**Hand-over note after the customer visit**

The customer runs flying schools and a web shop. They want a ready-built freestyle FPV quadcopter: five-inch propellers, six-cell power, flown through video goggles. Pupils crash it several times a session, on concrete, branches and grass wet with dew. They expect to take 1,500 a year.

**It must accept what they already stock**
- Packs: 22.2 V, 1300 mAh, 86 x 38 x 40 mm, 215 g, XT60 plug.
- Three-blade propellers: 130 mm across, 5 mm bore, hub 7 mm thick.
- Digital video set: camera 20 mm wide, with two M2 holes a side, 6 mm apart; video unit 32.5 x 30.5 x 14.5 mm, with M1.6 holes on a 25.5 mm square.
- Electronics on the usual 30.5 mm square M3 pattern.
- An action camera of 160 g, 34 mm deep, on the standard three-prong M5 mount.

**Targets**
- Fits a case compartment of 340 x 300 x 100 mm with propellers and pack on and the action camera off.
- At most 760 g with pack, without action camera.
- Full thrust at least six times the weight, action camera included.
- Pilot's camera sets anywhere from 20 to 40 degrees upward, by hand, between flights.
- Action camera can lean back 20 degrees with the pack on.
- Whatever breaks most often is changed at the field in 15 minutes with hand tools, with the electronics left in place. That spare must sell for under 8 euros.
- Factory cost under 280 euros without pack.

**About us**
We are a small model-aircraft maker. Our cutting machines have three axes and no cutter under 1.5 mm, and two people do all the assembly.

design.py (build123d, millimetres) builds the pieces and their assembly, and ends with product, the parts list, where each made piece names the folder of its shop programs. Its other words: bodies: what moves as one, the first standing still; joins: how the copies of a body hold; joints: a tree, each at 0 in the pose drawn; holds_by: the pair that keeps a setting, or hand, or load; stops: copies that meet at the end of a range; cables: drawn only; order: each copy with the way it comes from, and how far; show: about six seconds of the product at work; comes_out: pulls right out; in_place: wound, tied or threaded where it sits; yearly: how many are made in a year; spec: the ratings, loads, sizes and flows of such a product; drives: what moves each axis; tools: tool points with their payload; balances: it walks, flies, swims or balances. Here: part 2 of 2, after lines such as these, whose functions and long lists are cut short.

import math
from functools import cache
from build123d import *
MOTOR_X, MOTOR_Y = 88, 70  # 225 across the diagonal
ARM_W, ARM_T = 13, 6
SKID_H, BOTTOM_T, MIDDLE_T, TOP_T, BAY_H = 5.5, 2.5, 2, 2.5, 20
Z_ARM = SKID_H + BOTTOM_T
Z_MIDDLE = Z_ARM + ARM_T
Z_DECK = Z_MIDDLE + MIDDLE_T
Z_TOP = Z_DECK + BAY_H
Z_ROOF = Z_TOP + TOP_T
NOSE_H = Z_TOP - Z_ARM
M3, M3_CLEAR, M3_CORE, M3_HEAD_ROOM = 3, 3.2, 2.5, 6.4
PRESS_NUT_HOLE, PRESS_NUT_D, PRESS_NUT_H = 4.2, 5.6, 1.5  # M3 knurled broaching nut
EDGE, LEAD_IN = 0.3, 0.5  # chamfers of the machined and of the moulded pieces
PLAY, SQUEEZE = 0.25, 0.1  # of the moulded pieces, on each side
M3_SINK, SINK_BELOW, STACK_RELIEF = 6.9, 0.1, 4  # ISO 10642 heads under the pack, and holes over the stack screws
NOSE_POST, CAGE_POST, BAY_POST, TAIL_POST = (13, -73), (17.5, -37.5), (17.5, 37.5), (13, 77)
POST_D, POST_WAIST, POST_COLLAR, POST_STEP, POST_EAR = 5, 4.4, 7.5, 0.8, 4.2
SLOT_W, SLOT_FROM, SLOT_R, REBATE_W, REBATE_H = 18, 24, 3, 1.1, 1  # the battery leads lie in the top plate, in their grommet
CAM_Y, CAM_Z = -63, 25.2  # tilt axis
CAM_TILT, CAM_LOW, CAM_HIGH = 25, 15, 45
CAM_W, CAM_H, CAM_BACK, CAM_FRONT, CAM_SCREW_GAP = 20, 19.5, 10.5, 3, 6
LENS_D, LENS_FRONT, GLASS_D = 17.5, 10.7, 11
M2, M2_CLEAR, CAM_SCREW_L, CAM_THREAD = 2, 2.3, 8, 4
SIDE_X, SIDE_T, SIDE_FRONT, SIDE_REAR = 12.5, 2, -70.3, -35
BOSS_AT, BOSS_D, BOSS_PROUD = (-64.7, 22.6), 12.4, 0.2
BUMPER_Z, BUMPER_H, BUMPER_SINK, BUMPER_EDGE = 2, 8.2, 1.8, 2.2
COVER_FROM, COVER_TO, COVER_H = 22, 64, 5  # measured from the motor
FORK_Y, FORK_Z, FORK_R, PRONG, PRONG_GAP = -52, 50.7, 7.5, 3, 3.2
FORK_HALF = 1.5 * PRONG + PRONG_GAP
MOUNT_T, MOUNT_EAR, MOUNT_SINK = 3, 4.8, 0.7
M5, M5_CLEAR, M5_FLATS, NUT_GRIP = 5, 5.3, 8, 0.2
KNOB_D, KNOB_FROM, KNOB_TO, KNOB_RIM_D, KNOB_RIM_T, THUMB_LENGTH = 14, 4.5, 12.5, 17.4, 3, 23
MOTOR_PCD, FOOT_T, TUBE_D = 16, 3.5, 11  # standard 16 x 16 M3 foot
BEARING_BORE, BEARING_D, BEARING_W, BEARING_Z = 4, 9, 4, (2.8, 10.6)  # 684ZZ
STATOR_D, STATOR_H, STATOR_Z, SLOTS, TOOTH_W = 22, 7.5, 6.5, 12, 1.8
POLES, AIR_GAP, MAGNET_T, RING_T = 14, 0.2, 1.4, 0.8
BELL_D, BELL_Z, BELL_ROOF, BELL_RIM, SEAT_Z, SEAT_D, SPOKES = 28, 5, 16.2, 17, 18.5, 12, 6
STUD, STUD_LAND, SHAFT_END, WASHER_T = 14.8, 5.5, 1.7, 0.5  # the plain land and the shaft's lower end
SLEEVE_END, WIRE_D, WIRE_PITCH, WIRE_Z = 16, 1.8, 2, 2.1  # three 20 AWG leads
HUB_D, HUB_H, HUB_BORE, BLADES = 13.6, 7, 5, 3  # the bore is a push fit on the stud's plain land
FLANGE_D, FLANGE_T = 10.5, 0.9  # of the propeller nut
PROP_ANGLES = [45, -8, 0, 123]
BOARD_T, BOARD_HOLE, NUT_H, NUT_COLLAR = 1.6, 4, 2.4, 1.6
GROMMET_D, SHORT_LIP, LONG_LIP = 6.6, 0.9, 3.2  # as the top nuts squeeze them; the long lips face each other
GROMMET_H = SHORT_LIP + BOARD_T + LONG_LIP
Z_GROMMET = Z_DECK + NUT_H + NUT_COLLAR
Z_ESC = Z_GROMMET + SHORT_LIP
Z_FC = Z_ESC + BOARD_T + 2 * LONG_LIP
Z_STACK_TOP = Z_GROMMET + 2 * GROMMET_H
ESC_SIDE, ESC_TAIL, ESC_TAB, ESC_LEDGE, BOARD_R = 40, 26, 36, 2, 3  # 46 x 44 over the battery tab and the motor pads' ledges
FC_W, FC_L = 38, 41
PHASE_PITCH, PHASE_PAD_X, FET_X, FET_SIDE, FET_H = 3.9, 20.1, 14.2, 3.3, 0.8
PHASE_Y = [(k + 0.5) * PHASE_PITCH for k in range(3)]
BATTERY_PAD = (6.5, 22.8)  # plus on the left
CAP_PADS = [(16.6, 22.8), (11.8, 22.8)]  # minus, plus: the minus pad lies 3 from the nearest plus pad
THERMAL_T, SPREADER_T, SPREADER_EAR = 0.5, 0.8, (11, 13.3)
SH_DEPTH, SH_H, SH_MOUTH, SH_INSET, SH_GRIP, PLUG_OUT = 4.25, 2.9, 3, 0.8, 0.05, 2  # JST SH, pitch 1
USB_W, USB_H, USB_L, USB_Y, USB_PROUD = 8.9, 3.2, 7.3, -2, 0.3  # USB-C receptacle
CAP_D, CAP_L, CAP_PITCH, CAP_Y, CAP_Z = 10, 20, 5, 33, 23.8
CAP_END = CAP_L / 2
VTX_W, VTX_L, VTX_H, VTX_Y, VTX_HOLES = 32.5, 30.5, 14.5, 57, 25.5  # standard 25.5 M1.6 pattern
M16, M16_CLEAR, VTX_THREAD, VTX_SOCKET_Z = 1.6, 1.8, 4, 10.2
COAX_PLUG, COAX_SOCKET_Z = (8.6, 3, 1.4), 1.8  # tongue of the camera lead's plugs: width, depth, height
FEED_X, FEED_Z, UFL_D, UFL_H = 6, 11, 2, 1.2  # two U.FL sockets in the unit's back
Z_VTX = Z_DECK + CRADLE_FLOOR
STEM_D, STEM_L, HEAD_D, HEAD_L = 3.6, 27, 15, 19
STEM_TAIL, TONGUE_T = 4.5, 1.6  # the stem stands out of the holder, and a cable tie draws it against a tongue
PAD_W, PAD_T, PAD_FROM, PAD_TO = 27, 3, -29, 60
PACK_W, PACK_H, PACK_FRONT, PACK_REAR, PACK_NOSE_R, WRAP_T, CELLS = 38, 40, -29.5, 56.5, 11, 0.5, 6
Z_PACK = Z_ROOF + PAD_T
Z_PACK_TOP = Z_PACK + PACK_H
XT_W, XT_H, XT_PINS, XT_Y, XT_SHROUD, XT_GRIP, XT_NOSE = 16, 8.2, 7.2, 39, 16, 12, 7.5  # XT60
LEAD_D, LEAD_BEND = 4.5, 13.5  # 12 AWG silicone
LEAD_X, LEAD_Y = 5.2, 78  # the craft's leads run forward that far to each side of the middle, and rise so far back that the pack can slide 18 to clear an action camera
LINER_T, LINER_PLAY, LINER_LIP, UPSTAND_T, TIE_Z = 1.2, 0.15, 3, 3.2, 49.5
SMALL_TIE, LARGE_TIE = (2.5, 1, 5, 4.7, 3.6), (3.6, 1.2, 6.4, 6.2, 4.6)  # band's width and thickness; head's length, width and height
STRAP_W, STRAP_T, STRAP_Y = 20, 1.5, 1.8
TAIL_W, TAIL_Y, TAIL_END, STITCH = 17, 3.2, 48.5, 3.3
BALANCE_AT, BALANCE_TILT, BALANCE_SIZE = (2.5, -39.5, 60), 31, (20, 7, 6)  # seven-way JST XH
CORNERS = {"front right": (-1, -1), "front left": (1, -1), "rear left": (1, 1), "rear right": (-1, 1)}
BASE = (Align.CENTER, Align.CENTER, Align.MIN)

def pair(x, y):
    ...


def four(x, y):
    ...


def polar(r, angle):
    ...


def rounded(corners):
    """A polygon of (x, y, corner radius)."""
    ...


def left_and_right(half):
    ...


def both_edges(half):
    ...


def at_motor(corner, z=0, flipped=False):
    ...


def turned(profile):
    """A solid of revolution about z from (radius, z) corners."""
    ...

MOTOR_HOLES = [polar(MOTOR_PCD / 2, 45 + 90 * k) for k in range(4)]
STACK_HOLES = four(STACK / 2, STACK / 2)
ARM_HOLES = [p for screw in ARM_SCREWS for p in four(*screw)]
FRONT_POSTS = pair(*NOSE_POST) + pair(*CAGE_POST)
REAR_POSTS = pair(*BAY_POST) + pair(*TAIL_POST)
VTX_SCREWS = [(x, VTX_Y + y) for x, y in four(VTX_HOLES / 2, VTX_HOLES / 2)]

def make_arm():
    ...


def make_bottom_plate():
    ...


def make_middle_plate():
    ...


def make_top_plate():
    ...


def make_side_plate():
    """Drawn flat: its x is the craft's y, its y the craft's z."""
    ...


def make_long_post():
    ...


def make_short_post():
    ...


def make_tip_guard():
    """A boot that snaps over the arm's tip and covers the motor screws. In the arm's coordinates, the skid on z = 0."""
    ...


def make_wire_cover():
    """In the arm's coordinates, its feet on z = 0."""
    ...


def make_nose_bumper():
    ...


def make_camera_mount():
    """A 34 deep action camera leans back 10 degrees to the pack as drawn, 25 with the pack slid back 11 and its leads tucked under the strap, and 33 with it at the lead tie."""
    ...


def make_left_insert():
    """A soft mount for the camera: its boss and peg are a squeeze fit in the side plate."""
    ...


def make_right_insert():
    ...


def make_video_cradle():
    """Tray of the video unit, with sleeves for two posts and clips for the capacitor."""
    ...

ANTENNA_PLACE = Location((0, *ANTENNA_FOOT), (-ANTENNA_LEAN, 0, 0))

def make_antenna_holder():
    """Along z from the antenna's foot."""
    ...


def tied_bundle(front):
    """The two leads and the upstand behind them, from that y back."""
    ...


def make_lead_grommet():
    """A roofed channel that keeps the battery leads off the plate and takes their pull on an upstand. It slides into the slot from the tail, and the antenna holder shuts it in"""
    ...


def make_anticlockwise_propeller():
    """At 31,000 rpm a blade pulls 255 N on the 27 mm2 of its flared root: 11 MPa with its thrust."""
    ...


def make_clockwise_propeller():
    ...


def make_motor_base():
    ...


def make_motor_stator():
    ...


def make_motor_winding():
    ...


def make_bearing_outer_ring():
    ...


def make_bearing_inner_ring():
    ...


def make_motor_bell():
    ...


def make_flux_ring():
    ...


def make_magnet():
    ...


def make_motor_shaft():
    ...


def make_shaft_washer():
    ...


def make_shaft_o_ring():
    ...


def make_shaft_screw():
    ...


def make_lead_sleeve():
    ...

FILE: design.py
# ================================================================ stack
def board(outline):
    with BuildPart() as plate:
        with BuildSketch():
            add(rounded(left_and_right(outline)))
            with Locations(*STACK_HOLES):
                Circle(BOARD_HOLE / 2, mode=Mode.SUBTRACT)
        extrude(amount=BOARD_T)
    return plate.part


@cache
def make_speed_controller():
    half, row = ESC_SIDE / 2, 3 * PHASE_PITCH + 0.6
    return board([(half, -half, BOARD_R), (half, -row - ESC_LEDGE, 1), (half + ESC_LEDGE, -row, 1), (half + ESC_LEDGE, row, 1), (half, row + ESC_LEDGE, 1), (half, half + 1, BOARD_R), (ESC_TAB / 2, ESC_TAIL, 1)])


@cache
def make_flight_controller():
    return board([(FC_W / 2, -FC_L / 2, BOARD_R), (FC_W / 2, FC_L / 2, BOARD_R)])


@cache
def make_grommet():
    with BuildPart() as grommet:
        r, neck, bore = GROMMET_D / 2, BOARD_HOLE / 2, M3 / 2
        add(turned([(bore, 0), (r, 0), (r, SHORT_LIP), (neck, SHORT_LIP), (neck, SHORT_LIP + BOARD_T), (r, SHORT_LIP + BOARD_T), (r, GROMMET_H), (bore, GROMMET_H)]))
        rims = grommet.edges().filter_by(GeomType.CIRCLE).group_by(SortBy.RADIUS)[-1].sort_by(Axis.Z)
        fillet([rims[0], rims[-1]], 0.5)
    return grommet.part


@cache
def make_transistor():
    with BuildPart() as transistor:
        Box(FET_SIDE, FET_SIDE, FET_H, align=BASE)
    return transistor.part


@cache
def make_thermal_pad():
    with BuildPart() as pad:
        with BuildSketch():
            RectangleRounded(FET_SIDE, 6 * PHASE_PITCH - 0.4, 0.6)
        extrude(amount=THERMAL_T)
    return pad.part


@cache
def make_heat_spreader():
    """Its corners nest between the four grommets, which keep it 3 from the motor pads"""
    half, end, (ear_x, ear_y) = FET_X + FET_SIDE / 2, 3 * PHASE_PITCH - 0.2, SPREADER_EAR
    with BuildPart() as plate:
        with BuildSketch():
            add(rounded(left_and_right(both_edges([(ear_x, end, 0.6), (ear_x, ear_y, 0.4), (half, ear_y, 0)]))))
            with Locations(*STACK_HOLES):
                Circle(GROMMET_D / 2 + PLAY, mode=Mode.SUBTRACT)
            with GridLocations(4.5, 0, 4, 1):
                SlotOverall(15, 2, rotation=90, mode=Mode.SUBTRACT)
        extrude(amount=SPREADER_T)
    return plate.part


def sh_socket(ways):
    """Its mouth lies on y = 0 and opens toward -y."""
    with BuildPart() as socket:
        Box(ways + 2, SH_DEPTH, SH_H, align=(Align.CENTER, Align.MIN, Align.MIN))
        with Locations((0, 0, SH_H / 2)):
            Box(ways + 0.4, 2 * SH_MOUTH, 1.9, mode=Mode.SUBTRACT)
    return socket.part


def sh_plug(ways):
    with BuildPart() as plug:
        with Locations((0, 0, SH_H / 2)):
            Box(ways + 0.4 + SH_GRIP, SH_MOUTH, 1.9, align=(Align.CENTER, Align.MIN, Align.CENTER))
            Box(ways + 1.6, PLUG_OUT, 2.6, align=(Align.CENTER, Align.MAX, Align.CENTER))
    return plug.part


@cache
def make_usb_socket():
    with BuildPart() as socket:
        with BuildSketch(Plane.XZ), Locations((0, USB_H / 2)):
            RectangleRounded(USB_W, USB_H, 1.3)
        extrude(amount=-USB_L)
        with BuildSketch(Plane.XZ), Locations((0, USB_H / 2)):
            SlotOverall(8.3, 2.6)
            Rectangle(6.7, 0.7, mode=Mode.SUBTRACT)  # tongue
        extrude(amount=-6.2, mode=Mode.SUBTRACT)
    return socket.part


@cache
def make_capacitor():
    r = CAP_D / 2
    return turned([(0, 0), (r - 0.4, 0), (r, 0.4), (r, 1.6), (r - 0.4, 2.2), (r, 2.8), (r, CAP_L - 0.5), (r - 0.5, CAP_L), (0, CAP_L)])


# ================================================================ video set, bought
def coax_tongue(more):
    """The keyed tongue of the camera lead's plug, from y = 0 toward +y."""
    width, depth, high = COAX_PLUG
    with BuildPart() as tongue:
        Box(width + more, depth, high, align=(Align.CENTER, Align.MIN, Align.CENTER))
        chamfer(tongue.edges().filter_by(Axis.Y).group_by(Axis.Z)[-1], high / 3)
    return tongue.part


@cache
def make_camera_plug():
    with BuildPart() as plug:
        add(coax_tongue(SH_GRIP))
        Box(COAX_PLUG[0] + 1, PLUG_OUT, 2.6, align=(Align.CENTER, Align.MAX, Align.CENTER))
    return plug.part


@cache
def make_antenna_plug():
    """U.FL, pressed on toward -y; its feed leaves downward."""
    with BuildPart() as plug:
        with BuildSketch(Plane.XZ):
            Circle((UFL_D + SH_GRIP) / 2)
        extrude(amount=UFL_H)
        with BuildSketch(Plane.XZ):
            Circle(UFL_D * 0.7)
            Rectangle(UFL_D, 1.5 * UFL_D, align=(Align.CENTER, Align.MAX))
        extrude(amount=-UFL_H)
    return plug.part


CAMERA_SOCKET = Location((0, CAM_BACK, -CAM_SCREW_GAP / 2), (0, 0, 180))


@cache
def make_camera():
    """From the tilt axis, looking along -y."""
    drop = -CAM_SCREW_GAP / 2
    with BuildPart() as camera:
        with BuildSketch(Plane.XZ.offset(-CAM_BACK)), Locations((0, drop)):
            RectangleRounded(CAM_W, CAM_H, 2.5)
        extrude(amount=CAM_BACK + CAM_FRONT)
        chamfer(camera.faces().sort_by(Axis.Y)[-1].edges(), 1)
        r = LENS_D / 2
        with Locations(Location((0, 0, drop), (90, 0, 0))):
            add(turned([(0, CAM_FRONT), (r - 1, CAM_FRONT), (r - 1, CAM_FRONT + 2), (r, CAM_FRONT + 2.8), (r, LENS_FRONT - 0.6), (r - 0.6, LENS_FRONT), (r - 1.4, LENS_FRONT), (r - 1.8, LENS_FRONT - 0.5),
                        (GLASS_D / 2 + 0.6, LENS_FRONT - 0.5), (GLASS_D / 2, LENS_FRONT - 1), (GLASS_D / 2, LENS_FRONT - 2.5), (0, LENS_FRONT - 2.5)]))
        with Locations(*[Location((x, 0, z), (0, 90, 0)) for x in (-CAM_W / 2, CAM_W / 2) for z in (0, -CAM_SCREW_GAP)]):
            Cylinder(M2 / 2, 2 * CAM_THREAD, mode=Mode.SUBTRACT)
        with Locations(CAMERA_SOCKET):
            add(coax_tongue(0), mode=Mode.SUBTRACT)
    return camera.part


@cache
def make_camera_lens():
    with BuildPart() as lens:
        with BuildSketch(Plane.XZ):
            with BuildLine():
                Polyline((0, 2.4), (0, 0), (GLASS_D / 2, 0), (GLASS_D / 2, 1))
                TangentArc((0, 2.4), (GLASS_D / 2, 1), tangent=(1, 0))
            make_face()
        revolve(axis=Axis.Z)
    return lens.part


@cache
def make_video_unit():
    with BuildPart() as unit:
        with BuildSketch():
            RectangleRounded(VTX_W, VTX_L, 2.5)
        extrude(amount=VTX_H)
        chamfer(unit.edges().group_by(Axis.Z)[-1], 0.6)
        with Locations((0, 0, VTX_H)), GridLocations(3, 0, 8, 1):
            Box(1.2, 20, 1, mode=Mode.SUBTRACT)  # cooling grooves
        with Locations((0, -VTX_L / 2, VTX_SOCKET_Z + SH_H / 2)):
            Box(6.4, 2 * SH_MOUTH, 1.9, mode=Mode.SUBTRACT)  # six-way socket
        with Locations((0, -VTX_L / 2, COAX_SOCKET_Z)):
            add(coax_tongue(0), mode=Mode.SUBTRACT)  # camera socket
        with BuildSketch(Plane.XZ.offset(-VTX_L / 2)), Locations(*pair(FEED_X, FEED_Z)):
            Circle(UFL_D / 2)  # antenna sockets
        extrude(amount=UFL_H, mode=Mode.SUBTRACT)
        with BuildSketch(Plane.YZ.offset(-VTX_W / 2)):
            with Locations((0, 7)):
                SlotOverall(8.4, 2.6)  # USB-C
            with Locations((0, 11)):
                Rectangle(11.5, 1.2)  # card slot
        extrude(amount=6, mode=Mode.SUBTRACT)
        with Locations(*four(VTX_HOLES / 2, VTX_HOLES / 2)):
            Cylinder(M16 / 2, VTX_THREAD, align=BASE, mode=Mode.SUBTRACT)
    return unit.part


@cache
def make_antenna():
    top = STEM_L + HEAD_L
    with BuildPart() as antenna:
        add(turned([(0, -STEM_TAIL), (STEM_D / 2 - LEAD_IN, -STEM_TAIL), (STEM_D / 2, LEAD_IN - STEM_TAIL), (STEM_D / 2, STEM_L), (HEAD_D / 2, STEM_L), (HEAD_D / 2, top), (0, top)]))
        fillet(antenna.edges().group_by(Axis.Z)[-1], 2)
    return antenna.part


@cache
def make_thumb_screw():
    with BuildPart() as screw:
        add(turned([(0, -THUMB_LENGTH), (M5 / 2 - 0.5, -THUMB_LENGTH), (M5 / 2, 0.5 - THUMB_LENGTH), (M5 / 2, 0), (4.5, 0), (4.5, KNOB_FROM - 1), (KNOB_D / 2, KNOB_FROM),
                    (KNOB_D / 2, KNOB_TO - KNOB_RIM_T), (KNOB_RIM_D / 2, KNOB_TO - KNOB_RIM_T + 0.6), (KNOB_RIM_D / 2, KNOB_TO - 0.6), (KNOB_RIM_D / 2 - 0.6, KNOB_TO), (0, KNOB_TO)]))
        with Locations((0, 0, 1)), PolarLocations(KNOB_RIM_D / 2 + 1, 6, 30):
            Cylinder(2.5, KNOB_TO, align=BASE, mode=Mode.SUBTRACT)  # finger flutes in the rim
    return screw.part


# ================================================================ battery, plugs and strap
@cache
def make_battery_pad():
    with BuildPart() as pad:
        with BuildSketch():
            with Locations((0, (PAD_FROM + PAD_TO) / 2)):
                RectangleRounded(PAD_W, PAD_TO - PAD_FROM, 4)
        extrude(amount=PAD_T)
    return pad.part


def pack_body(less):
    """The pack's outside, less that much all round."""
    with BuildPart() as body:
        with BuildSketch(Plane.XY.offset(less)):
            add(rounded(left_and_right([(PACK_W / 2 - less, PACK_FRONT + less, PACK_NOSE_R - less), (PACK_W / 2 - less, PACK_REAR - less, 2.5 - less)])))
        extrude(amount=PACK_H - 2 * less)
        fillet(body.edges().group_by(Axis.Z)[0] + body.edges().group_by(Axis.Z)[-1], 2 - less)
    return body.part


CELL_FRONT = PACK_FRONT + PACK_NOSE_R
CELL_T = (PACK_H - 2 * WRAP_T) / CELLS


@cache
def make_battery_wrap():
    with BuildPart() as wrap:
        add(pack_body(0))
        add(pack_body(WRAP_T), mode=Mode.SUBTRACT)
        with BuildSketch(Plane.XZ.offset(-CELL_FRONT)), Locations((1, PACK_H / 2)):
            Ellipse(12, 16)  # the sleeve's open end
        extrude(amount=PACK_NOSE_R, mode=Mode.SUBTRACT)
    return wrap.part


@cache
def make_battery_end_cap():
    with BuildPart() as cap:
        add(pack_body(WRAP_T))
        split(bisect_by=Plane.XZ.offset(-CELL_FRONT))
    return cap.part


@cache
def make_battery_cells():
    """Six pouch cells, face to face"""
    with BuildPart() as cells:
        with BuildSketch(Plane.XZ.offset(-CELL_FRONT)), Locations((0, PACK_H / 2)), GridLocations(0, CELL_T, 1, CELLS):
            RectangleRounded(PACK_W - 2 * WRAP_T, CELL_T, 2)
        extrude(amount=CELL_FRONT - PACK_REAR + 2.5)
    return cells.part


def xt_section(less):
    half, high = XT_W / 2 - less, XT_H / 2 - less
    return rounded([(half, -high, 0.5), (half, high, 0.5), (2.5 - half, high, 0.5), (-half, high - 2.5, 0.5), (-half, 2.5 - high, 0.5), (2.5 - half, -high, 0.5)])  # keyed on the minus side


@cache
def make_battery_plug():
    """Female XT60, from the face where the halves meet."""
    with BuildPart() as plug:
        with BuildSketch(Plane.XZ):
            add(xt_section(0))
        extrude(amount=XT_GRIP)
        with BuildSketch(Plane.XZ):
            add(xt_section(0.9))
            with Locations(*pair(XT_PINS / 2, 0)):
                Circle(1.75, mode=Mode.SUBTRACT)
        extrude(amount=-XT_NOSE)
        with Locations((0, -XT_GRIP / 2, XT_H / 2)), GridLocations(0, 2, 1, 4):
            Box(8, 0.8, 0.6, mode=Mode.SUBTRACT)  # finger grooves
    return plug.part


@cache
def make_power_plug():
    """Male XT60 in its sheath."""
    with BuildPart() as plug:
        with BuildSketch(Plane.XZ):
            add(xt_section(0))
        extrude(amount=-XT_SHROUD)
        with BuildSketch(Plane.XZ):
            add(xt_section(0.9))
            with Locations(*pair(XT_PINS / 2, 0)):
                Circle(1.75, mode=Mode.SUBTRACT)  # pins
        extrude(amount=-XT_NOSE, mode=Mode.SUBTRACT)
    return plug.part


@cache
def make_balance_plug():
    with BuildPart() as plug:
        Box(*BALANCE_SIZE)
        chamfer(plug.edges().filter_by(Axis.Y), 0.5)
        with BuildSketch(Plane.XZ.offset(BALANCE_SIZE[1] / 2)), Locations((0, -0.8)), GridLocations(2.5, 0, 7, 1):
            Rectangle(0.9, 0.9)
        extrude(amount=-4, mode=Mode.SUBTRACT)
    return plug.part


def strap_loop(more):
    """The strap's way round pack, top plate and leads, that much further out."""
    half, low, crest = PACK_W / 2 + more, Z_TOP - more, Z_PACK_TOP + LEAD_D + 1 + more
    return rounded([(-half, low, more), (half, low, more), (half, crest, 3 + more), (3, crest, 8 + more), (-half, Z_PACK_TOP + 0.3 + 0.85 * more, 2 + more)])


def strap_layer(inner, outer):
    with BuildPart() as layer:
        with BuildSketch(Plane.XZ.offset(-STRAP_Y)):
            add(strap_loop(outer))
            add(strap_loop(inner), mode=Mode.SUBTRACT)
        extrude(amount=STRAP_W / 2, both=True)
    return layer.part


def tail_room(less):
    """What the tail covers, that much inside its edge: down the right side to a round tip, and across the top."""
    with BuildPart() as room:
        with BuildSketch(Plane.YZ), Locations((TAIL_Y, TAIL_END + PACK_H)):
            SlotOverall(2 * (PACK_H - less), TAIL_W - 2 * less, rotation=90)
        extrude(amount=-PACK_W)
        with Locations((0, TAIL_Y, Z_PACK_TOP)):
            Box(PACK_W - 8, TAIL_W - 2 * less, PACK_H / 2, align=BASE)
    return room.part


@cache
def make_strap_stitching():
    face = 2 * STRAP_T
    with BuildPart() as gaps:  # where the thread dives into the webbing
        with Locations((-PACK_W / 2 - face, TAIL_Y, (TAIL_END + Z_PACK_TOP) / 2 + 1)), Locations(*[(0, 0, STITCH * k) for k in range(-4, 5)]):
            Box(2, STRAP_W, STITCH / 3)
        with Locations(*[(STITCH * k, TAIL_Y, Z_PACK_TOP) for k in range(-5, 5)]):
            Box(STITCH / 3, STRAP_W, PACK_H / 2, align=BASE)
        add(strap_layer(face - 0.2, face + 1), mode=Mode.INTERSECT)
    with BuildPart() as seam:
        add(strap_layer(face - 0.6, face + 0.25))
        add(tail_room(1.2), mode=Mode.INTERSECT)
        add(tail_room(2.2), mode=Mode.SUBTRACT)
        add(gaps.part, mode=Mode.SUBTRACT)
    return seam.part


@cache
def make_strap():
    with BuildPart() as strap:
        add(strap_layer(STRAP_T, 2 * STRAP_T))  # the tail lies back on the loop
        add(tail_room(0), mode=Mode.INTERSECT)
        add(make_strap_stitching(), mode=Mode.SUBTRACT)
        add(strap_layer(0, STRAP_T))
    return strap.part


# ================================================================ standard fasteners
def hex_socket(flats):
    with BuildSketch() as socket:
        RegularPolygon(flats / 2, 6, major_radius=False)
    return socket.sketch


@cache
def button_screw(length):
    """ISO 7380 M3."""
    with BuildPart() as screw:
        with BuildSketch(Plane.XZ):
            with BuildLine():
                Polyline((1.3, 1.65), (0, 1.65), (0, -length), (1.15, -length), (M3 / 2, 0.35 - length), (M3 / 2, 0), (2.85, 0), (2.85, 0.25))
                RadiusArc((1.3, 1.65), (2.85, 0.25), 3.2)
            make_face()
        revolve(axis=Axis.Z)
        extrude(Pos(0, 0, 1.65) * hex_socket(2), amount=-1.1, mode=Mode.SUBTRACT)
    return screw.part


@cache
def countersunk_screw(length):
    """ISO 10642 M3."""
    with BuildPart() as screw:
        add(turned([(0, -length), (1.2, -length), (M3 / 2, 0.3 - length), (M3 / 2, -1.86), (3.36, 0), (0, 0)]))
        extrude(hex_socket(2), amount=-1.1, mode=Mode.SUBTRACT)
    return screw.part


@cache
def cap_screw(d, length, head):
    """ISO 4762."""
    with BuildPart() as screw:
        add(turned([(0, -length), (d / 2 - 0.2, -length), (d / 2, 0.2 - length), (d / 2, 0), (head / 2, 0), (head / 2, d - 0.2), (head / 2 - 0.2, d), (0, d)]))
        extrude(Pos(0, 0, d) * hex_socket(1.5), amount=-d / 2, mode=Mode.SUBTRACT)
    return screw.part


@cache
def lock_nut(d, flats, height, collar):
    """ISO 10511, with its nylon collar."""
    with BuildPart() as nut:
        extrude(hex_socket(flats), amount=height)
        add(turned([(0, 0), (flats / 2, 0), (flats * 0.6, flats * 0.07), (flats * 0.6, height - flats * 0.07), (flats / 2, height), (0, height)]), mode=Mode.INTERSECT)
        add(turned([(0, height), (flats * 0.47, height), (flats * 0.47, height + collar - 0.6), (flats * 0.4, height + collar), (0, height + collar)]))
        Cylinder(d / 2, height + collar, align=BASE, mode=Mode.SUBTRACT)
    return nut.part


@cache
def make_press_nut():
    with BuildPart() as nut:
        with BuildSketch():  # the teeth stand to 4.7 and broach their own grooves; drawn just into the hole's wall
            Polygon(*[polar(PRESS_NUT_HOLE / 2 + (-0.1 if k % 2 else 0.05), 10 * k) for k in range(36)], align=None)
        extrude(amount=-PRESS_NUT_H)
        Cylinder(PRESS_NUT_D / 2, PRESS_NUT_H, align=BASE)
        Cylinder(M3 / 2, 2 * PRESS_NUT_H, mode=Mode.SUBTRACT)
    return nut.part


@cache
def make_propeller_nut():
    """Its flange spreads 600 N on the hub at 9 MPa; that holds 1.5 N m by friction, eight times the motor's peak."""
    with BuildPart() as nut:
        add(lock_nut(M5, M5_FLATS, 4.7, 1.5))
        add(turned([(M5 / 2, 0), (FLANGE_D / 2, 0), (FLANGE_D / 2, FLANGE_T), (M5_FLATS / 2 - 0.5, FLANGE_T + 1), (M5 / 2, FLANGE_T + 1)]))
    return nut.part


@cache
def make_lead_tie():
    """Drawn tight round leads and upstand, its head at the back."""
    width, thick, head_l, head_w, head_h = LARGE_TIE
    bundle = tied_bundle(LEAD_Y - LEAD_D / 2)
    with BuildPart() as tie:
        with BuildSketch():
            add(bundle)
            offset(amount=thick)
            add(bundle, mode=Mode.SUBTRACT)
        extrude(amount=width / 2, both=True)
        with Locations((0, bundle.bounding_box().max.Y + head_h / 2)):
            Box(head_l, head_h, head_w)
    return tie.part


@cache
def make_antenna_tie():
    """Round stem and tongue, which lie along the y axis."""
    width, thick, head_l, head_w, head_h = SMALL_TIE
    r = (STEM_D + TONGUE_T) / 2
    with BuildPart() as tie:
        with Locations((-r - thick / 2, 0, -r - head_h / 2)):
            Box(head_l, head_w, head_h)
            fillet(tie.edges().filter_by(Axis.Z), head_l / 5)
            fillet(tie.faces().sort_by(Axis.Z)[0].edges(), thick / 3)
            Box(thick * 2, width + 0.6, head_h, mode=Mode.SUBTRACT)  # the slot for the tail
            Box(thick, width, head_h)  # the tail, cut flush
        with BuildSketch(Plane.XZ):  # the strap leaves the head sideways and comes back down into it
            Circle(r + thick)
            with Locations((-(r + thick) / 2, -(r + thick) / 2)):
                Rectangle(r + thick, r + thick)
            Circle(r, mode=Mode.SUBTRACT)
            with Locations((-r / 2, -r / 2)):
                Rectangle(r, r, mode=Mode.SUBTRACT)
        extrude(amount=width / 2, both=True)
    return tie.part


# ================================================================ places
def upright(points, z):
    return [Location((x, y, z)) for x, y in points]


def from_below(points, z):
    return [Location((x, y, z), (180, 0, 0)) for x, y in points]


MOTORS = [at_motor(corner, Z_MIDDLE) for corner in CORNERS.values()]
HUBS = [Location((x, y, Z_MIDDLE + SEAT_Z), (0, 0, angle)) for (x, y), angle in zip(four(MOTOR_X, MOTOR_Y), PROP_ANGLES)]
CAMERA = Location((0, CAM_Y, CAM_Z), (-CAM_TILT, 0, 0))
CAMERA_SCREWS = [CAMERA * Location((s * (SIDE_X + SIDE_T + BOSS_PROUD), 0, z), (0, s * 90, 0)) for s in (-1, 1) for z in (0, -CAM_SCREW_GAP)]
Z_ESC_TOP, Z_FC_TOP = Z_ESC + BOARD_T, Z_FC + BOARD_T
HIGH_SIDE = [p for y in PHASE_Y for p in four(FET_X, y)]
STACK_SOCKETS = [Location((0, SH_INSET - ESC_SIDE / 2, Z_ESC_TOP)), Location((0, SH_INSET - FC_L / 2, Z_FC_TOP))]
VIDEO_SOCKETS = [Location((0, FC_L / 2 - SH_INSET, Z_FC_TOP), (0, 0, 180)), Location((0, VTX_Y - VTX_L / 2, Z_VTX + VTX_SOCKET_Z))]
COAX_SOCKETS = [Location((0, VTX_Y - VTX_L / 2, Z_VTX + COAX_SOCKET_Z)), CAMERA * CAMERA_SOCKET]
FEED_SOCKETS = upright(pair(FEED_X, VTX_Y + VTX_L / 2), Z_VTX + FEED_Z)
XT_PLACE = Location((0, XT_Y, Z_PACK_TOP + XT_H / 2))
BALANCE_PLACE = Location(BALANCE_AT, (0, -BALANCE_TILT, 0))

if __name__ == "__main__":
    assembly = Compound(children=[
        Location((0, 0, SKID_H)) * make_bottom_plate(),  # Bottom plate-1
        *[at_motor(c, Z_ARM + ARM_T / 2, c[0] != c[1]) * make_arm() for c in CORNERS.values()],  # Arm
        Location((0, 0, Z_MIDDLE)) * make_middle_plate(),  # Middle plate-1
        Location((0, 0, Z_TOP)) * make_top_plate(),  # Top plate-1
        *[Plane.YZ.offset(x).location * make_side_plate() for x in (-SIDE_X - SIDE_T, SIDE_X)],  # Side plate
        *[place * make_long_post() for place in upright(FRONT_POSTS, Z_ARM)],  # Long post
        *[place * make_short_post() for place in upright(REAR_POSTS, Z_DECK)],  # Short post
        *[place * make_press_nut() for place in upright(ARM_HOLES, Z_DECK)],  # Press nut
        *[place * button_screw(12) for place in from_below(ARM_HOLES, SKID_H)],  # Arm screw
        *[place * button_screw(8) for place in from_below(pair(*CAGE_POST), SKID_H) + from_below(REAR_POSTS, Z_MIDDLE) + upright(pair(*TAIL_POST), Z_ROOF)],  # Post screw
        *[place * countersunk_screw(8) for place in upright(pair(*BAY_POST), Z_ROOF - SINK_BELOW)],  # Bay screw
        *[place * button_screw(10) for place in from_below(pair(*NOSE_POST), BUMPER_Z + BUMPER_SINK) + upright(FRONT_POSTS, Z_ROOF + MOUNT_T - MOUNT_SINK)],  # Nose screw
        *[at_motor(c) * make_tip_guard() for c in CORNERS.values()],  # Tip guard
        *[motor * make_wire_cover() for motor in MOTORS],  # Wire cover
        Location() * make_nose_bumper(),  # Nose bumper-1
        Location() * make_camera_mount(),  # Camera mount-1
        Location((FORK_HALF, FORK_Y, FORK_Z), (0, 90, 0)) * make_thumb_screw(),  # Thumb screw-1
        Location((-FORK_HALF, FORK_Y, FORK_Z), (0, -90, 90)) * lock_nut(M5, M5_FLATS, 4.7, 1.5),  # Fork nut-1
        *[motor * make_motor_base() for motor in MOTORS],  # Motor base
        *[motor * make_motor_stator() for motor in MOTORS],  # Motor stator
        *[motor * make_motor_winding() for motor in MOTORS],  # Motor winding
        *[motor * make_lead_sleeve() for motor in MOTORS],  # Motor lead sleeve
        *[motor * Pos(0, 0, z) * make_bearing_outer_ring() for motor in MOTORS for z in BEARING_Z],  # Motor bearing outer ring
        *[motor * Pos(0, 0, z) * make_bearing_inner_ring() for motor in MOTORS for z in BEARING_Z],  # Motor bearing inner ring
        *[motor * make_motor_bell() for motor in MOTORS],  # Motor bell
        *[motor * make_flux_ring() for motor in MOTORS],  # Motor flux ring
        *[motor * Rot(0, 0, 360 * k / POLES) * make_magnet() for motor in MOTORS for k in range(POLES)],  # Motor magnet
        *[motor * make_motor_shaft() for motor in MOTORS],  # Motor shaft
        *[motor * make_shaft_washer() for motor in MOTORS],  # Motor shaft washer
        *[motor * make_shaft_o_ring() for motor in MOTORS],  # Motor shaft O-ring
        *[motor * make_shaft_screw() for motor in MOTORS],  # Motor shaft screw
        *[at_motor(c) * place * button_screw(10) for c in CORNERS.values() for place in from_below(MOTOR_HOLES, Z_ARM)],  # Motor screw
        *[hub * make_anticlockwise_propeller() for hub in HUBS[0::2]],  # Anticlockwise propeller
        *[hub * make_clockwise_propeller() for hub in HUBS[1::2]],  # Clockwise propeller
        *[hub * Pos(0, 0, HUB_H) * make_propeller_nut() for hub in HUBS],  # Propeller nut
        *[place * button_screw(32) for place in from_below(STACK_HOLES, SKID_H)],  # Stack screw
        *[place * lock_nut(M3, 5.5, NUT_H, NUT_COLLAR) for z in (Z_DECK, Z_STACK_TOP) for place in upright(STACK_HOLES, z)],  # Stack nut
        *[place * make_grommet() for place in upright(STACK_HOLES, Z_GROMMET) + from_below(STACK_HOLES, Z_STACK_TOP)],  # Grommet
        Location((0, 0, Z_ESC)) * make_speed_controller(),  # Speed controller-1
        *[place * make_transistor() for place in upright(HIGH_SIDE, Z_ESC_TOP)],  # Transistor
        *[place * make_thermal_pad() for place in upright(pair(FET_X, 0), Z_ESC_TOP + FET_H)],  # Thermal pad
        Location((0, 0, Z_ESC_TOP + FET_H + THERMAL_T)) * make_heat_spreader(),  # Heat spreader-1
        Location((CAP_END, CAP_Y, CAP_Z), (0, -90, 0)) * make_capacitor(),  # Capacitor-1
        Location((0, 0, Z_FC)) * make_flight_controller(),  # Flight controller-1
        Location((-FC_W / 2 - USB_PROUD, USB_Y, Z_FC - USB_H), (0, 0, -90)) * make_usb_socket(),  # USB socket-1
        *[place * sh_socket(8) for place in STACK_SOCKETS],  # Stack socket
        *[place * sh_plug(8) for place in STACK_SOCKETS],  # Stack plug

        VIDEO_SOCKETS[0] * sh_socket(6),  # Video socket-1
        *[place * sh_plug(6) for place in VIDEO_SOCKETS],  # Video plug
        CAMERA * make_camera(),  # Camera-1
        CAMERA * Location((0, 2.5 - LENS_FRONT, -CAM_SCREW_GAP / 2), (90, 0, 0)) * make_camera_lens(),  # Camera lens-1
        *[place * make_camera_plug() for place in COAX_SOCKETS],  # Camera plug
        Location() * make_right_insert(),  # Right camera insert-1
        Location() * make_left_insert(),  # Left camera insert-1
        *[place * cap_screw(M2, CAM_SCREW_L, 3.8) for place in CAMERA_SCREWS],  # Camera screw
        Location() * make_video_cradle(),  # Video cradle-1
        Location((0, VTX_Y, Z_VTX)) * make_video_unit(),  # Video unit-1
        *[place * cap_screw(M16, 6, 3) for place in from_below(VTX_SCREWS, Z_MIDDLE)],  # Video screw
        ANTENNA_PLACE * make_antenna_holder(),  # Antenna holder-1
        ANTENNA_PLACE * make_antenna(),  # Antenna-1
        ANTENNA_PLACE * Location((0, TONGUE_T / 2, -SMALL_TIE[3] / 2), (90, 0, 0)) * make_antenna_tie(),  # Antenna tie-1
        *[place * make_antenna_plug() for place in FEED_SOCKETS],  # Antenna plug
        Location() * make_lead_grommet(),  # Lead grommet-1
        Location((0, 0, TIE_Z)) * make_lead_tie(),  # Lead tie-1
        Location((0, 0, Z_ROOF)) * make_battery_pad(),  # Battery pad-1
        Location((0, 0, Z_PACK)) * make_battery_wrap(),  # Battery wrap-1
        Location((0, 0, Z_PACK)) * make_battery_end_cap(),  # Battery end cap-1
        Location((0, 0, Z_PACK)) * make_battery_cells(),  # Battery cells-1
        XT_PLACE * make_battery_plug(),  # Battery plug-1
        BALANCE_PLACE * make_balance_plug(),  # Balance plug-1
        XT_PLACE * make_power_plug(),  # Power plug-1
        Location() * make_strap(),  # Strap-1
        Location() * make_strap_stitching(),  # Strap stitching-1
    ])


# ================================================================ product
def copies(name, *numbers):
    return [f"{name}-{n}" for n in numbers]


def upto(name, count, first=1):
    return copies(name, *range(first, first + count))


def made(folder, material, finish, **more):
    return {"folder": folder, "material": material, "finish": finish, **more}


def bought(name, material, finish, grams, **more):
    return {"bought": name, "material": material, "finish": finish, "grams": grams, **more}


def thread(d, pitch, start, end, male=False):
    return {"male": male, "d": d, "pitch": pitch, "from": list(start), "to": list(end)}


def post_threads(length):
    return [thread(M3, 0.5, (0, 0, 0), (0, 0, POST_COLLAR)), thread(M3, 0.5, (0, 0, length), (0, 0, length - POST_COLLAR))]


def motor_fixed(n):
    return [f"Motor {part}-{n}" for part in ("base", "stator", "winding", "lead sleeve")] + upto("Motor bearing outer ring", 2, 2 * n - 1)


def motor_turning(n):
    return ([f"Motor {part}-{n}" for part in ("bell", "flux ring", "shaft", "shaft washer", "shaft O-ring", "shaft screw")]
            + upto("Motor bearing inner ring", 2, 2 * n - 1) + upto("Motor magnet", POLES, POLES * (n - 1) + 1))


def step(names, way=None, travel=0):
    return {"put": names, "from": list(way), "travel": travel} if way else {"put": names}


def wire(d, colour, *way):
    """A lead on the frame through (point, direction) pairs."""
    return {"d": d, "finish": f"{colour} rubber", "through": [["frame", [round(v, 2) for v in p], [round(v, 3) for v in Vector(t).normalized()]] for p, t in way]}


def motor_lead(corner, k):
    """From the motor's sleeve, under the wire cover, to its pad on the speed controller's edge."""
    (sx, sy), arm = corner, Plane(at_motor(corner, Z_MIDDLE))
    across, inward = sx * sy * (k - 1) * WIRE_PITCH, -arm.x_dir
    on = lambda s, z: arm.from_local_coords((-s, across, z))
    return wire(WIRE_D, "black", (on(SLEEVE_END, WIRE_Z), inward), (on(COVER_FROM + 6, 1.6), inward), (on(COVER_TO - 3, 1.6), inward),
                ((sx * (32.5 - 2.3 * k), sy * (15.5 + 2.2 * k), Z_DECK + 3.6), (-0.1 * sx, -sy, 0.35)),
                ((sx * PHASE_PAD_X, sy * PHASE_Y[k], Z_ESC_TOP + WIRE_D / 2), (-sx, -0.15 * sy, -0.2)))


def power_lead(s, colour):
    """From the male XT60, down behind the pack with slack for it to slide, along the grommet's channel over the video unit, and over the capacitor into its pad."""
    x, z, back, slope = s * XT_PINS / 2, Z_PACK_TOP + XT_H / 2, XT_Y + XT_SHROUD, 60
    low, (run, fall) = (Z_VTX + VTX_H + Z_ROOF - REBATE_H) / 2, polar(1, slope)
    return wire(LEAD_D, colour, ((x, back, z), BEHIND), ((x, back + LEAD_BEND * fall, z - LEAD_BEND * (1 - run)), (0, run, -fall)), ((x, LEAD_Y, TIE_Z + LARGE_TIE[0]), DOWN), ((x, LEAD_Y, low + LEAD_BEND), DOWN),
                ((x, LEAD_Y - LEAD_BEND, low), AHEAD), ((s * LEAD_X, BATTERY_PAD[1] + LEAD_BEND, low), AHEAD), ((s * BATTERY_PAD[0], BATTERY_PAD[1], Z_ESC_TOP), (0, -0.12, -1)))


def antenna_feed(socket):
    """From its plug, down in a slack loop and up into the antenna's stem."""
    x, y, z = socket.position + Vector(0, UFL_H / 2, -1.5 * UFL_D)
    tail = Plane(ANTENNA_PLACE).from_local_coords((x / 10, 0, -STEM_TAIL))
    return wire(1.1, "grey", ((x, y, z), DOWN), ((x, y, Z_DECK + 6), DOWN), ((0.6 * x, y + 4, Z_DECK + 2), (-0.1 * x, 1, 0)), (tail, ANTENNA_AXIS))


def balance_lead(k):
    """From the back of the plug, along it to its upper end, and up into the pack's top left corner."""
    plug = Plane(BALANCE_PLACE)
    start, row, file = plug.from_local_coords((2.5 * (k - 3), BALANCE_SIZE[1] / 2, -0.8)), k % 2, k // 2
    x, y = 11.5 + file, PACK_FRONT - 1 - row + 0.4 * file
    return wire(0.9, "black", (start, BEHIND), ((x + 0.5, y - 1.5, BALANCE_AT[2] + 6 - 0.5 * file), (0.6, 0.2, 1)), ((x, y, Z_PACK_TOP - 9), (-0.1, 0.2, 1)), ((x - 2, PACK_FRONT + 2, Z_PACK_TOP - 4 + row), (-0.4, 0.8, 0.6)))


def ribbon(ways, colours, start, end, *between):
    """One wire a way between two plugs; between: (y, z, direction) on the way."""
    a, b = Plane(start), Plane(end)
    out, into = a.from_local_coords((0, -PLUG_OUT, SH_H / 2)), b.from_local_coords((0, -PLUG_OUT, SH_H / 2))
    return [wire(0.9, colours[k], ((x, out.Y, out.Z), -a.y_dir), *[((x, y, z), t) for y, z, t in between], ((x, into.Y, into.Z), b.y_dir)) for k in range(ways) for x in [k - (ways - 1) / 2]]


UP, DOWN, LEFT, RIGHT, AHEAD, BEHIND = (0, 0, 1), (0, 0, -1), (1, 0, 0), (-1, 0, 0), (0, -1, 0), (0, 1, 0)
LAMINATE, SOFT = "phenolic laminate", "TPU"
TEAL, PINK = "#1fb5b8 paint", "#f5369b paint"
SOFT_BLUE, SOFT_PINK, PROP_BLUE = "#1392e6 plastic", "#fb5f8c plastic", "#25b4d8 plastic"
MOTOR = "brushless outrunner motor 2207.5, 1960 KV, 25.2 V 40 A, shaft M5"
PACK = "lithium polymer battery pack 6S 22.2 V 1300 mAh 120C with XT60 and balance leads"
CAMERA_UNIT = "digital FPV camera 155 deg, 20 mm, with coaxial lead"
PROPELLER = "three-blade propeller 5.1 x 3.6 for an M5 shaft, balanced"
STRAP = "stitched hook-and-loop battery strap 20 x 250"
BLACK_STEEL = "blackened steel"
PROPELLERS = ["Anticlockwise propeller-1", "Clockwise propeller-1", "Anticlockwise propeller-2", "Clockwise propeller-2"]
ROTORS = [f"{name} rotor" for name in CORNERS]
BATTERY = ["Battery wrap-1", "Battery end cap-1", "Battery cells-1", "Battery plug-1", "Balance plug-1"]
UNIT_END, CAMERA_END = (Plane(socket).from_local_coords((0, -PLUG_OUT, 0)) for socket in COAX_SOCKETS)
ANTENNA_AXIS = Plane(ANTENNA_PLACE).z_dir
COAX_D = 2.2
Z_LEADS = Z_PACK_TOP + LEAD_D / 2 + 0.2

product = {
    "name": "Five-inch 6S freestyle FPV quadcopter",
    "yearly": 1500,
    "balances": True,
    "pieces": {
        "Bottom plate": made("bottom_plate", LAMINATE, TEAL),
        "Arm": made("arm", LAMINATE, PINK),
        "Middle plate": made("middle_plate", LAMINATE, TEAL),
        "Top plate": made("top_plate", LAMINATE, TEAL),
        "Side plate": made("side_plate", LAMINATE, "#fa6fb5 paint"),
        "Long post": made("long_post", "aluminium 6061-T6", "black anodised", threads=post_threads(NOSE_H)),
        "Short post": made("short_post", "aluminium 6061-T6", "black anodised", threads=post_threads(BAY_H)),
        "Tip guard": made("tip_guard", SOFT, SOFT_BLUE),
        "Wire cover": made("wire_cover", SOFT, SOFT_BLUE),
        "Nose bumper": made("nose_bumper", SOFT, SOFT_BLUE),
        "Camera mount": made("camera_mount", SOFT, SOFT_PINK),
        "Right camera insert": made("right_insert", SOFT, SOFT_BLUE),
        "Left camera insert": made("left_insert", SOFT, SOFT_BLUE),
        "Video cradle": made("video_cradle", SOFT, SOFT_PINK),
        "Antenna holder": made("antenna_holder", SOFT, SOFT_BLUE),
        "Lead grommet": made("lead_grommet", SOFT, SOFT_BLUE),
        "Anticlockwise propeller": bought(f"{PROPELLER}, anticlockwise", "PC", PROP_BLUE, 3.5),
        "Clockwise propeller": bought(f"{PROPELLER}, clockwise", "PC", PROP_BLUE, 3.5),
        "Speed controller": made("speed_controller", "FR4", "black"),
        "Flight controller": made("flight_controller", "FR4", "black"),
        "Heat spreader": made("heat_spreader", "aluminium 5052-H32", "black anodised"),
        "Thermal pad": made("thermal_pad", "silicone", "grey rubber"),
        "Battery pad": made("battery_pad", "foam", "dark grey rubber"),
        "Press nut": bought("knurled broaching press nut M3", "steel", "zinc steel", 0.3, threads=[thread(M3, 0.5, (0, 0, PRESS_NUT_H), (0, 0, -PRESS_NUT_H))]),
        "Arm screw": {"bought": "ISO7380 M3x12", "finish": BLACK_STEEL},
        "Post screw": {"bought": "ISO7380 M3x8", "finish": BLACK_STEEL},
        "Bay screw": {"bought": "ISO10642 M3x8", "finish": BLACK_STEEL},
        "Nose screw": {"bought": "ISO7380 M3x10", "finish": BLACK_STEEL},
        "Motor screw": {"bought": "ISO7380 M3x10", "finish": BLACK_STEEL},  # its head bears on the arm, and its tip stays 1 under the windings
        "Stack screw": {"bought": "ISO7380 M3x32", "finish": BLACK_STEEL},  # 2.1 through its top nut, and 1 below the top plate's face
        "Camera screw": bought("socket cap screw M2 x 8 with nylon thread lock patch, DIN 267-28", "steel", BLACK_STEEL, 0.3, threads=[thread(M2, 0.4, (0, 0, 0), (0, 0, -CAM_SCREW_L), True)]),
        "Video screw": {"bought": "ISO4762 M1.6x6", "finish": BLACK_STEEL},
        "Stack nut": {"bought": "ISO10511 M3", "finish": "#1c3fc0 paint"},  # blue like the grommets
        "Fork nut": {"bought": "ISO7040 M5"},
        "Propeller nut": bought("serrated flange lock nut M5 with nylon insert", "aluminium 7075", "#1c9fd0 paint", 0.7, threads=[thread(M5, 0.8, (0, 0, 0), (0, 0, 4.7))]),
        "Lead tie": bought("black UV-stabilised nylon cable tie, 3.6 wide", "PA66", "black plastic", 0.3, flexible=True),
        "Antenna tie": bought("black UV-stabilised nylon cable tie, 2.5 wide", "PA66", "black plastic", 0.1),
        "Thumb screw": bought("action camera thumb screw M5 x 23", "aluminium", "black plastic", 4, threads=[thread(M5, 0.8, (0, 0, 0), (0, 0, -THUMB_LENGTH), True)]),
        "Grommet": bought("flight stack damping grommet M3 for 4 mm holes", "silicone", "#1c3fc0 rubber", 0.2),
        "Motor base": bought(MOTOR, "aluminium 7075", "black anodised", 3.6, threads=[thread(M3, 0.5, (x, y, 0), (x, y, FOOT_T)) for x, y in MOTOR_HOLES]),
        "Motor stator": bought(MOTOR, "electrical steel", "dark grey steel", 8),
        "Motor winding": bought(MOTOR, "copper", "copper", 5),
        "Motor lead sleeve": bought(MOTOR, "polyolefin", "black plastic", 0.2),
        "Motor bearing outer ring": bought(MOTOR, "bearing steel", "steel", 0.7),
        "Motor bearing inner ring": bought(MOTOR, "bearing steel", "steel", 0.3),
        "Motor bell": bought(MOTOR, "aluminium 7075", "#2a9fcb paint", 3.6),
        "Motor flux ring": bought(MOTOR, "steel", "steel", 4.7),
        "Motor magnet": bought(MOTOR, "neodymium N52SH", "nickel", 0.36),
        "Motor shaft": bought(MOTOR, "titanium", "steel", 1.6, threads=[thread(M5, 0.8, (0, 0, SEAT_Z + STUD_LAND), (0, 0, SEAT_Z + STUD), True)]),
        "Motor shaft washer": bought(MOTOR, "brass", "brass", 0.05),
        "Motor shaft O-ring": bought(MOTOR, "rubber NBR", "black rubber", 0.01),
        "Motor shaft screw": bought(MOTOR, "steel", BLACK_STEEL, 0.4),
        "Transistor": bought("power MOSFET NTTFS1D4N04XM, 40 V, 1.43 milliohm, 3.3 x 3.3", "epoxy and copper", "black plastic", 0.03),
        "Capacitor": bought("low-ESR electrolytic capacitor 1000 uF 35 V, 10 x 20", "aluminium", "black plastic", 2.6),
        "USB socket": bought("USB-C receptacle, 16 pins", "stainless steel", "steel", 0.6),
        "Stack socket": bought("JST SH socket, 8 ways", "PA9T", "#eee8d8 plastic", 0.2),
        "Stack plug": bought("JST SH plug, 8 ways", "PBT", "white plastic", 0.1),
        "Video socket": bought("JST SH socket, 6 ways", "PA9T", "#eee8d8 plastic", 0.15),
        "Video plug": bought("JST SH plug, 6 ways", "PBT", "white plastic", 0.1),
        "Camera": bought(CAMERA_UNIT, "magnesium alloy", "black plastic", 7.6,
                         threads=[thread(M2, 0.4, (s * CAM_W / 2, 0, z), (s * (CAM_W / 2 - CAM_THREAD), 0, z)) for s in (-1, 1) for z in (0, -CAM_SCREW_GAP)]),
        "Camera lens": bought(CAMERA_UNIT, "glass", "#0b1016 plastic", 0.7),
        "Camera plug": bought("keyed micro-coaxial plug of the camera lead", "LCP", "black plastic", 0.1),
        "Antenna plug": bought("U.FL plug of the antenna feed", "phosphor bronze", "brass", 0.05),
        "Video unit": bought("digital video transmitter and radio receiver, 7.4 to 26.4 V 9 W", "aluminium", "grey anodised", 28,
                             threads=[thread(M16, 0.35, (x, y, 0), (x, y, VTX_THREAD)) for x, y in four(VTX_HOLES / 2, VTX_HOLES / 2)]),
        "Antenna": bought("dual-feed video antenna 2.4 and 5.8 GHz", "ABS", "black plastic", 3),
        "Battery wrap": bought(PACK, "PVC", "black plastic", 6),
        "Battery end cap": bought(PACK, "fibre board and foam", "#dcd8e0 plastic", 6),
        "Battery cells": bought(PACK, "lithium polymer pouch", "aluminium", 198),
        "Battery plug": bought(PACK, "PA66", "#fbb829 plastic", 4),
        "Balance plug": bought(PACK, "PA66", "white plastic", 1),
        "Power plug": bought("XT60 plug, male, 60 A, with sheath", "PA66", "black plastic", 4),
        "Strap": bought(STRAP, "fabric", "black fabric", 6),
        "Strap stitching": bought(STRAP, "fabric", "#f1efdc fabric", 0.1),
    },
    "bodies": {
        "frame": [],
        **{rotor: [*motor_turning(n), PROPELLERS[n - 1], f"Propeller nut-{n}"] for n, rotor in enumerate(ROTORS, 1)},
        "camera": ["Camera-1", "Camera lens-1", "Camera plug-2", *upto("Camera screw", 4)],
        "thumb screw": ["Thumb screw-1"],
    },
    "joins": [
        *[[nut, "Middle plate-1", "press"] for nut in upto("Press nut", 8)],
        *[[f"Wire cover-{n}", f"Arm-{n}", "glue"] for n in range(1, 5)],  # by acrylic double-sided tape on primed feet, which peels off for a motor change
        *[[f"Tip guard-{n}", f"Arm-{n}", "snap"] for n in range(1, 5)],
        ["Right camera insert-1", "Side plate-1", "press"],  # a squeeze fit, pushed in and out by hand
        ["Left camera insert-1", "Side plate-2", "press"],
        *[[part, "Speed controller-1", "solder"] for part in [*upto("Transistor", 12), "Stack socket-1"]],
        *[[part, "Flight controller-1", "solder"] for part in ("Stack socket-2", "Video socket-1", "USB socket-1")],
        *[[f"Thermal pad-{n}", "Heat spreader-1", "glue"] for n in (1, 2)],  # the pads are adhesive on both faces
        *[[f"Thermal pad-{1 if x < 0 else 2}", f"Transistor-{n}", "glue"] for n, (x, _) in enumerate(HIGH_SIDE, 1)],
        ["Power plug-1", "Battery plug-1", "press"],
        *[[f"Stack plug-{n}", f"Stack socket-{n}", "press"] for n in (1, 2)],
        ["Video plug-1", "Video socket-1", "press"],
        ["Video plug-2", "Video unit-1", "press"],
        *[[plug, "Video unit-1", "press"] for plug in ("Camera plug-1", *upto("Antenna plug", 2))],
        ["Camera plug-2", "Camera-1", "press"],
        ["Capacitor-1", "Video cradle-1", "snap"],
        ["Lead tie-1", "Lead grommet-1", "tie"],
        ["Fork nut-1", "Camera mount-1", "press"],  # its hexagon takes the torque, and the screw draws it home
        *[["Antenna tie-1", part, "tie"] for part in ("Antenna-1", "Antenna holder-1")],
        *[["Battery pad-1", seat, "glue"] for seat in ("Top plate-1", "Lead grommet-1")],
        ["Strap-1", "Battery wrap-1", "tie"],
        ["Strap-1", "Top plate-1", "tie"],
    ],
    "joints": [
        *[{"name": rotor, "type": "hinge", "on": "frame", "moves": rotor, "at": [sx * MOTOR_X, sy * MOTOR_Y, Z_MIDDLE + STATOR_Z], "axis": [0, 0, sx * sy]} for rotor, (sx, sy) in zip(ROTORS, CORNERS.values())],
        {"name": "camera tilt", "type": "hinge", "on": "frame", "moves": "camera", "at": [0, CAM_Y, CAM_Z], "axis": list(RIGHT), "range": [CAM_LOW - CAM_TILT, CAM_HIGH - CAM_TILT],
         "holds_by": ["Camera screw-1", "Right camera insert-1"]},  # 40 N a screw holds 190 N mm, fifty times what full thrust asks, and slips under a thumb or a crash; the patch keeps the screws set
        {"name": "action camera clamp", "type": "screw", "on": "frame", "moves": "thumb screw", "at": [0, FORK_Y, FORK_Z], "axis": list(LEFT), "pitch": 0.8, "range": [0, 3600], "comes_out": True},
    ],
    "stops": [{"joint": "camera tilt", "at": tilt - CAM_TILT, "between": ["Camera screw-2", "Right camera insert-1"]} for tilt in (CAM_LOW, CAM_HIGH)],
    # 4.9 mN m/A: 30 A sustained, 40 A in a burst; 43,500 rpm unloaded at 22.2 V. With the propeller: 31,000 rpm, 33 A and 16 N; it hovers at 10,000 rpm
    "drives": [{"joint": rotor, "by": [f"Motor stator-{n}", f"Motor bell-{n}"], "rated": 0.146, "peak": 0.19, "speed": 43500 * 6, "brake": False} for n, rotor in enumerate(ROTORS, 1)],
    "tools": [{"on": "Camera mount-1", "at": [0, FORK_Y, FORK_Z], "payload_kg": 0.16}],
    # Rails
    #   VBAT  18 to 25.2 V, 160 A in a burst: pack, XT60, 12 AWG pair, speed controller J1/J2, shunts, capacitor
    #   10 V  0.1 A and 3.3 V 0.1 A: converter and regulator on the speed controller, for its gate drivers and processors
    #   5 V   0.5 A and 3.3 V 0.3 A: converter and regulator on the flight controller, fed with VBAT by a 2 A fuse and the eight-way harness; USB feeds the regulator alone, through its own diode
    #   9 V   1 A: converter on the flight controller, by the six-way lead to the video unit, which feeds the camera
    # Loads and signals
    #   motors 1 to 4, 40 A each: one three-phase bridge of 1.43 milliohm transistors each (30 A for good at 62 K, 50 A for ten seconds), three 20 AWG leads; rotor position by back-EMF on the same leads
    #   throttles, current and telemetry: eight-way harness; inertial sensor, barometer, log memory and wireless link: on the flight controller
    #   camera: coaxial lead to the video unit; antenna: two coaxial feeds; radio commands and serial data: six-way lead
    #   stop: the radio disarms the bridges and loss of link cuts them; pulling the XT60 isolates the craft
    # the pack has no fuse or protection chip: the shunts let the controller limit the current, and a divider warns at 3.3 V a cell
    "cables": [
        *[motor_lead(corner, k) for corner in CORNERS.values() for k in range(3)],
        power_lead(1, "red"),
        power_lead(-1, "black"),
        wire(LEAD_D, "#f03a2e", ((XT_PINS / 2, XT_Y - XT_GRIP, Z_PACK_TOP + XT_H / 2), AHEAD), ((6.6, 2, Z_LEADS), AHEAD), ((9, -24, Z_LEADS), (0.1, -1, -0.05)), ((9, -41, Z_PACK_TOP - 0.5), (-0.3, -0.3, -1)),
             ((4.5, -39, Z_PACK_TOP - 5.5), (-0.6, 1, -0.1)), ((3, PACK_FRONT + WRAP_T, Z_PACK_TOP - 6), BEHIND)),
        wire(LEAD_D, "#20242c", ((-XT_PINS / 2, XT_Y - XT_GRIP, Z_PACK_TOP + XT_H / 2), AHEAD), ((0.7, 13, Z_LEADS), (0.15, -1, 0)), ((2.2, -8, Z_LEADS), AHEAD), ((6, -30, Z_LEADS + 4), (0.3, -1, 0.1)),
             ((4, -46, Z_LEADS + 2), (-1, -0.4, -0.4)), ((-8, -41, Z_PACK_TOP - 1.5), (-0.4, 1, -0.1)), ((-9, PACK_FRONT + WRAP_T, Z_PACK_TOP - 2.5), BEHIND)),
        *[balance_lead(k) for k in range(7)],
        *[wire(0.8, colour, ((CAP_END, CAP_Y, CAP_Z + dz), LEFT), ((CAP_END + 3, CAP_Y - 3, CAP_Z + dz), AHEAD), ((x, y + 2.5, Z_ESC_TOP + rise), AHEAD), ((x, y, Z_ESC_TOP), DOWN))
          for colour, (x, y), dz, rise in zip(("black", "red"), CAP_PADS, (CAP_PITCH / 2, -CAP_PITCH / 2), (4, 2))],
        *ribbon(8, ["black", "red", *["white"] * 6], *STACK_SOCKETS, (-FC_L / 2 - 5.5, (Z_ESC_TOP + Z_FC_TOP + SH_H) / 2, UP)),
        *ribbon(6, ["yellow", "brown", "grey", "white", "black", "red"], *VIDEO_SOCKETS, (CAP_Y - 1, CAP_Z + 7.5, (0, 1, -0.25))),
        {"d": COAX_D, "finish": "black rubber", "through": [["camera", list(CAMERA_END), list(Plane(CAMERA).y_dir)], ["frame", [0, -28, Z_DECK + 1.4], list(BEHIND)], ["frame", [0, CAP_Y, Z_DECK + 1.4], list(BEHIND)],
                                                            ["frame", list(UNIT_END), [0, 1, 0.2]]]},
        *[antenna_feed(socket) for socket in FEED_SOCKETS],
    ],
    "order": [
        # Screws go in first and are the pilots. Each arm, and then the bottom plate, lies on a bench block that holds up the screws' heads and has holes for the driver.
        *[{"group": f"arm {n}", "steps": [step([f"Arm-{n}"]), step(upto("Motor screw", 4, 4 * n - 3), DOWN, 20), step(motor_fixed(n) + motor_turning(n), UP, 20), step([f"Tip guard-{n}"], DOWN, 20)]}
          for n in range(1, 5)],
        step(["Bottom plate-1"]),
        step(upto("Arm screw", 8), DOWN, 20),
        step(upto("Stack screw", 4), DOWN, 40),
        *[step([f"@arm {n}"], UP, 40) for n in range(1, 5)],  # its root drops over two screws, and its tip stands on the skid
        # the video unit is wired in the open, and the camera lead is laid along the deck before the stack covers it
        {"group": "deck", "steps": [step(["Middle plate-1"]), step(upto("Press nut", 8), UP, 10), step(upto("Short post", 4), UP, 10), step(upto("Post screw", 4, 3), DOWN, 15),
                                    step(["Video cradle-1"], UP, 30), step(["Video unit-1"], UP, 30), step(upto("Video screw", 4), DOWN, 12), step(["Video plug-2", "Camera plug-1"], AHEAD, 4)]},
        step(["@deck"], UP, 40),  # down the stack screws; the arm screws are then driven home
        step(upto("Stack nut", 4), UP, 25),
        step(["Nose bumper-1"], AHEAD, 30),
        step(upto("Long post", 4), UP, 20),
        step([*upto("Post screw", 2), *upto("Nose screw", 2)], DOWN, 15),
        # grommets are squeezed through their holes
        {"group": "speed controller", "steps": [step(["Speed controller-1"]), step([*upto("Transistor", 12), "Stack socket-1"], UP, 8), step(upto("Grommet", 4), UP, 12), step(["Stack plug-1"], AHEAD, 8)]},
        step(["@speed controller"], UP, 30),
        step(["Capacitor-1"], UP, 20),  # its leads, the battery's and the motors' are soldered now, before the heat spreader goes on
        step(upto("Thermal pad", 2), UP, 20),
        step(["Heat spreader-1"], UP, 20),
        step(upto("Wire cover", 4), UP, 15),
        {"group": "flight controller", "steps": [step(["Flight controller-1"]), step(["Stack socket-2", "Video socket-1"], UP, 8), step(["USB socket-1"], DOWN, 8), step(upto("Grommet", 4, 5), UP, 12)]},
        step(["@flight controller"], UP, 20),
        step(upto("Stack nut", 4, 5), UP, 10),
        step(["Stack plug-2"], AHEAD, 8),
        step(["Video plug-1"], BEHIND, 8),
        {"group": "camera cage", "steps": [step(["Camera-1", "Camera lens-1"]), step(["Right camera insert-1"], RIGHT, 10), step(["Left camera insert-1"], LEFT, 10), step(["Side plate-1"], RIGHT, 10),
                                           step(["Side plate-2"], LEFT, 10), step(upto("Camera screw", 2), RIGHT, 12), step(upto("Camera screw", 2, 3), LEFT, 12),
                                           step(["Camera plug-2"], Plane(CAMERA).y_dir, 6)]},
        step(["@camera cage"], UP, 40),
        {"group": "antenna", "steps": [step(["Antenna holder-1"]), step(["Antenna-1"], ANTENNA_AXIS, 50), {"put": ["Antenna tie-1"], "in_place": "tied"}]},
        step(upto("Antenna plug", 2), BEHIND, 6),  # with the holder still above its posts
        step(["@antenna"], UP, 30),
        {"group": "roof", "steps": [step(["Top plate-1"]), step(["Lead grommet-1"], BEHIND, 65)]},
        step(["@roof"], UP, 30),  # the power plug is passed up through the grommet, edgewise
        {"put": ["Lead tie-1"], "in_place": "tied"},
        step([*upto("Post screw", 2, 7), *upto("Bay screw", 2)], UP, 15),
        step(["Camera mount-1"], UP, 20),
        step(upto("Nose screw", 4, 3), UP, 25),
        step(["Fork nut-1"], RIGHT, 15),
        step(["Thumb screw-1"], LEFT, 30),
        step(["Battery pad-1"], UP, 20),
        step(PROPELLERS, UP, 25),
        step(upto("Propeller nut", 4), UP, 15),
        step(BATTERY, UP, 50),
        {"put": ["Strap-1", "Strap stitching-1"], "in_place": "wound"},
        step(["Power plug-1"], BEHIND, 20),
    ],
    "show": [
        {"move": {"camera tilt": CAM_HIGH - CAM_TILT}, "seconds": 0.8},
        {"move": {"camera tilt": 0}, "seconds": 0.6},
        {"move": {rotor: 360 for rotor in ROTORS}, "seconds": 1.4},
        {"move": {rotor: 3600 for rotor in ROTORS}, "seconds": 3.4, "steady": True},
    ],
    "spec": {
        "grams": 468 + 215,
        "volts": 22.2,
        "loads": [{"on": f"Motor base-{n}", "newtons": 16, "way": list(UP), "at": [x, y, Z_MIDDLE]} for n, (x, y) in enumerate(four(MOTOR_X, MOTOR_Y), 1)]
                 + [{"on": "Camera mount-1", "newtons": 12, "way": list(DOWN), "at": [0, FORK_Y, FORK_Z]}],  # the action camera at full thrust
    },
}
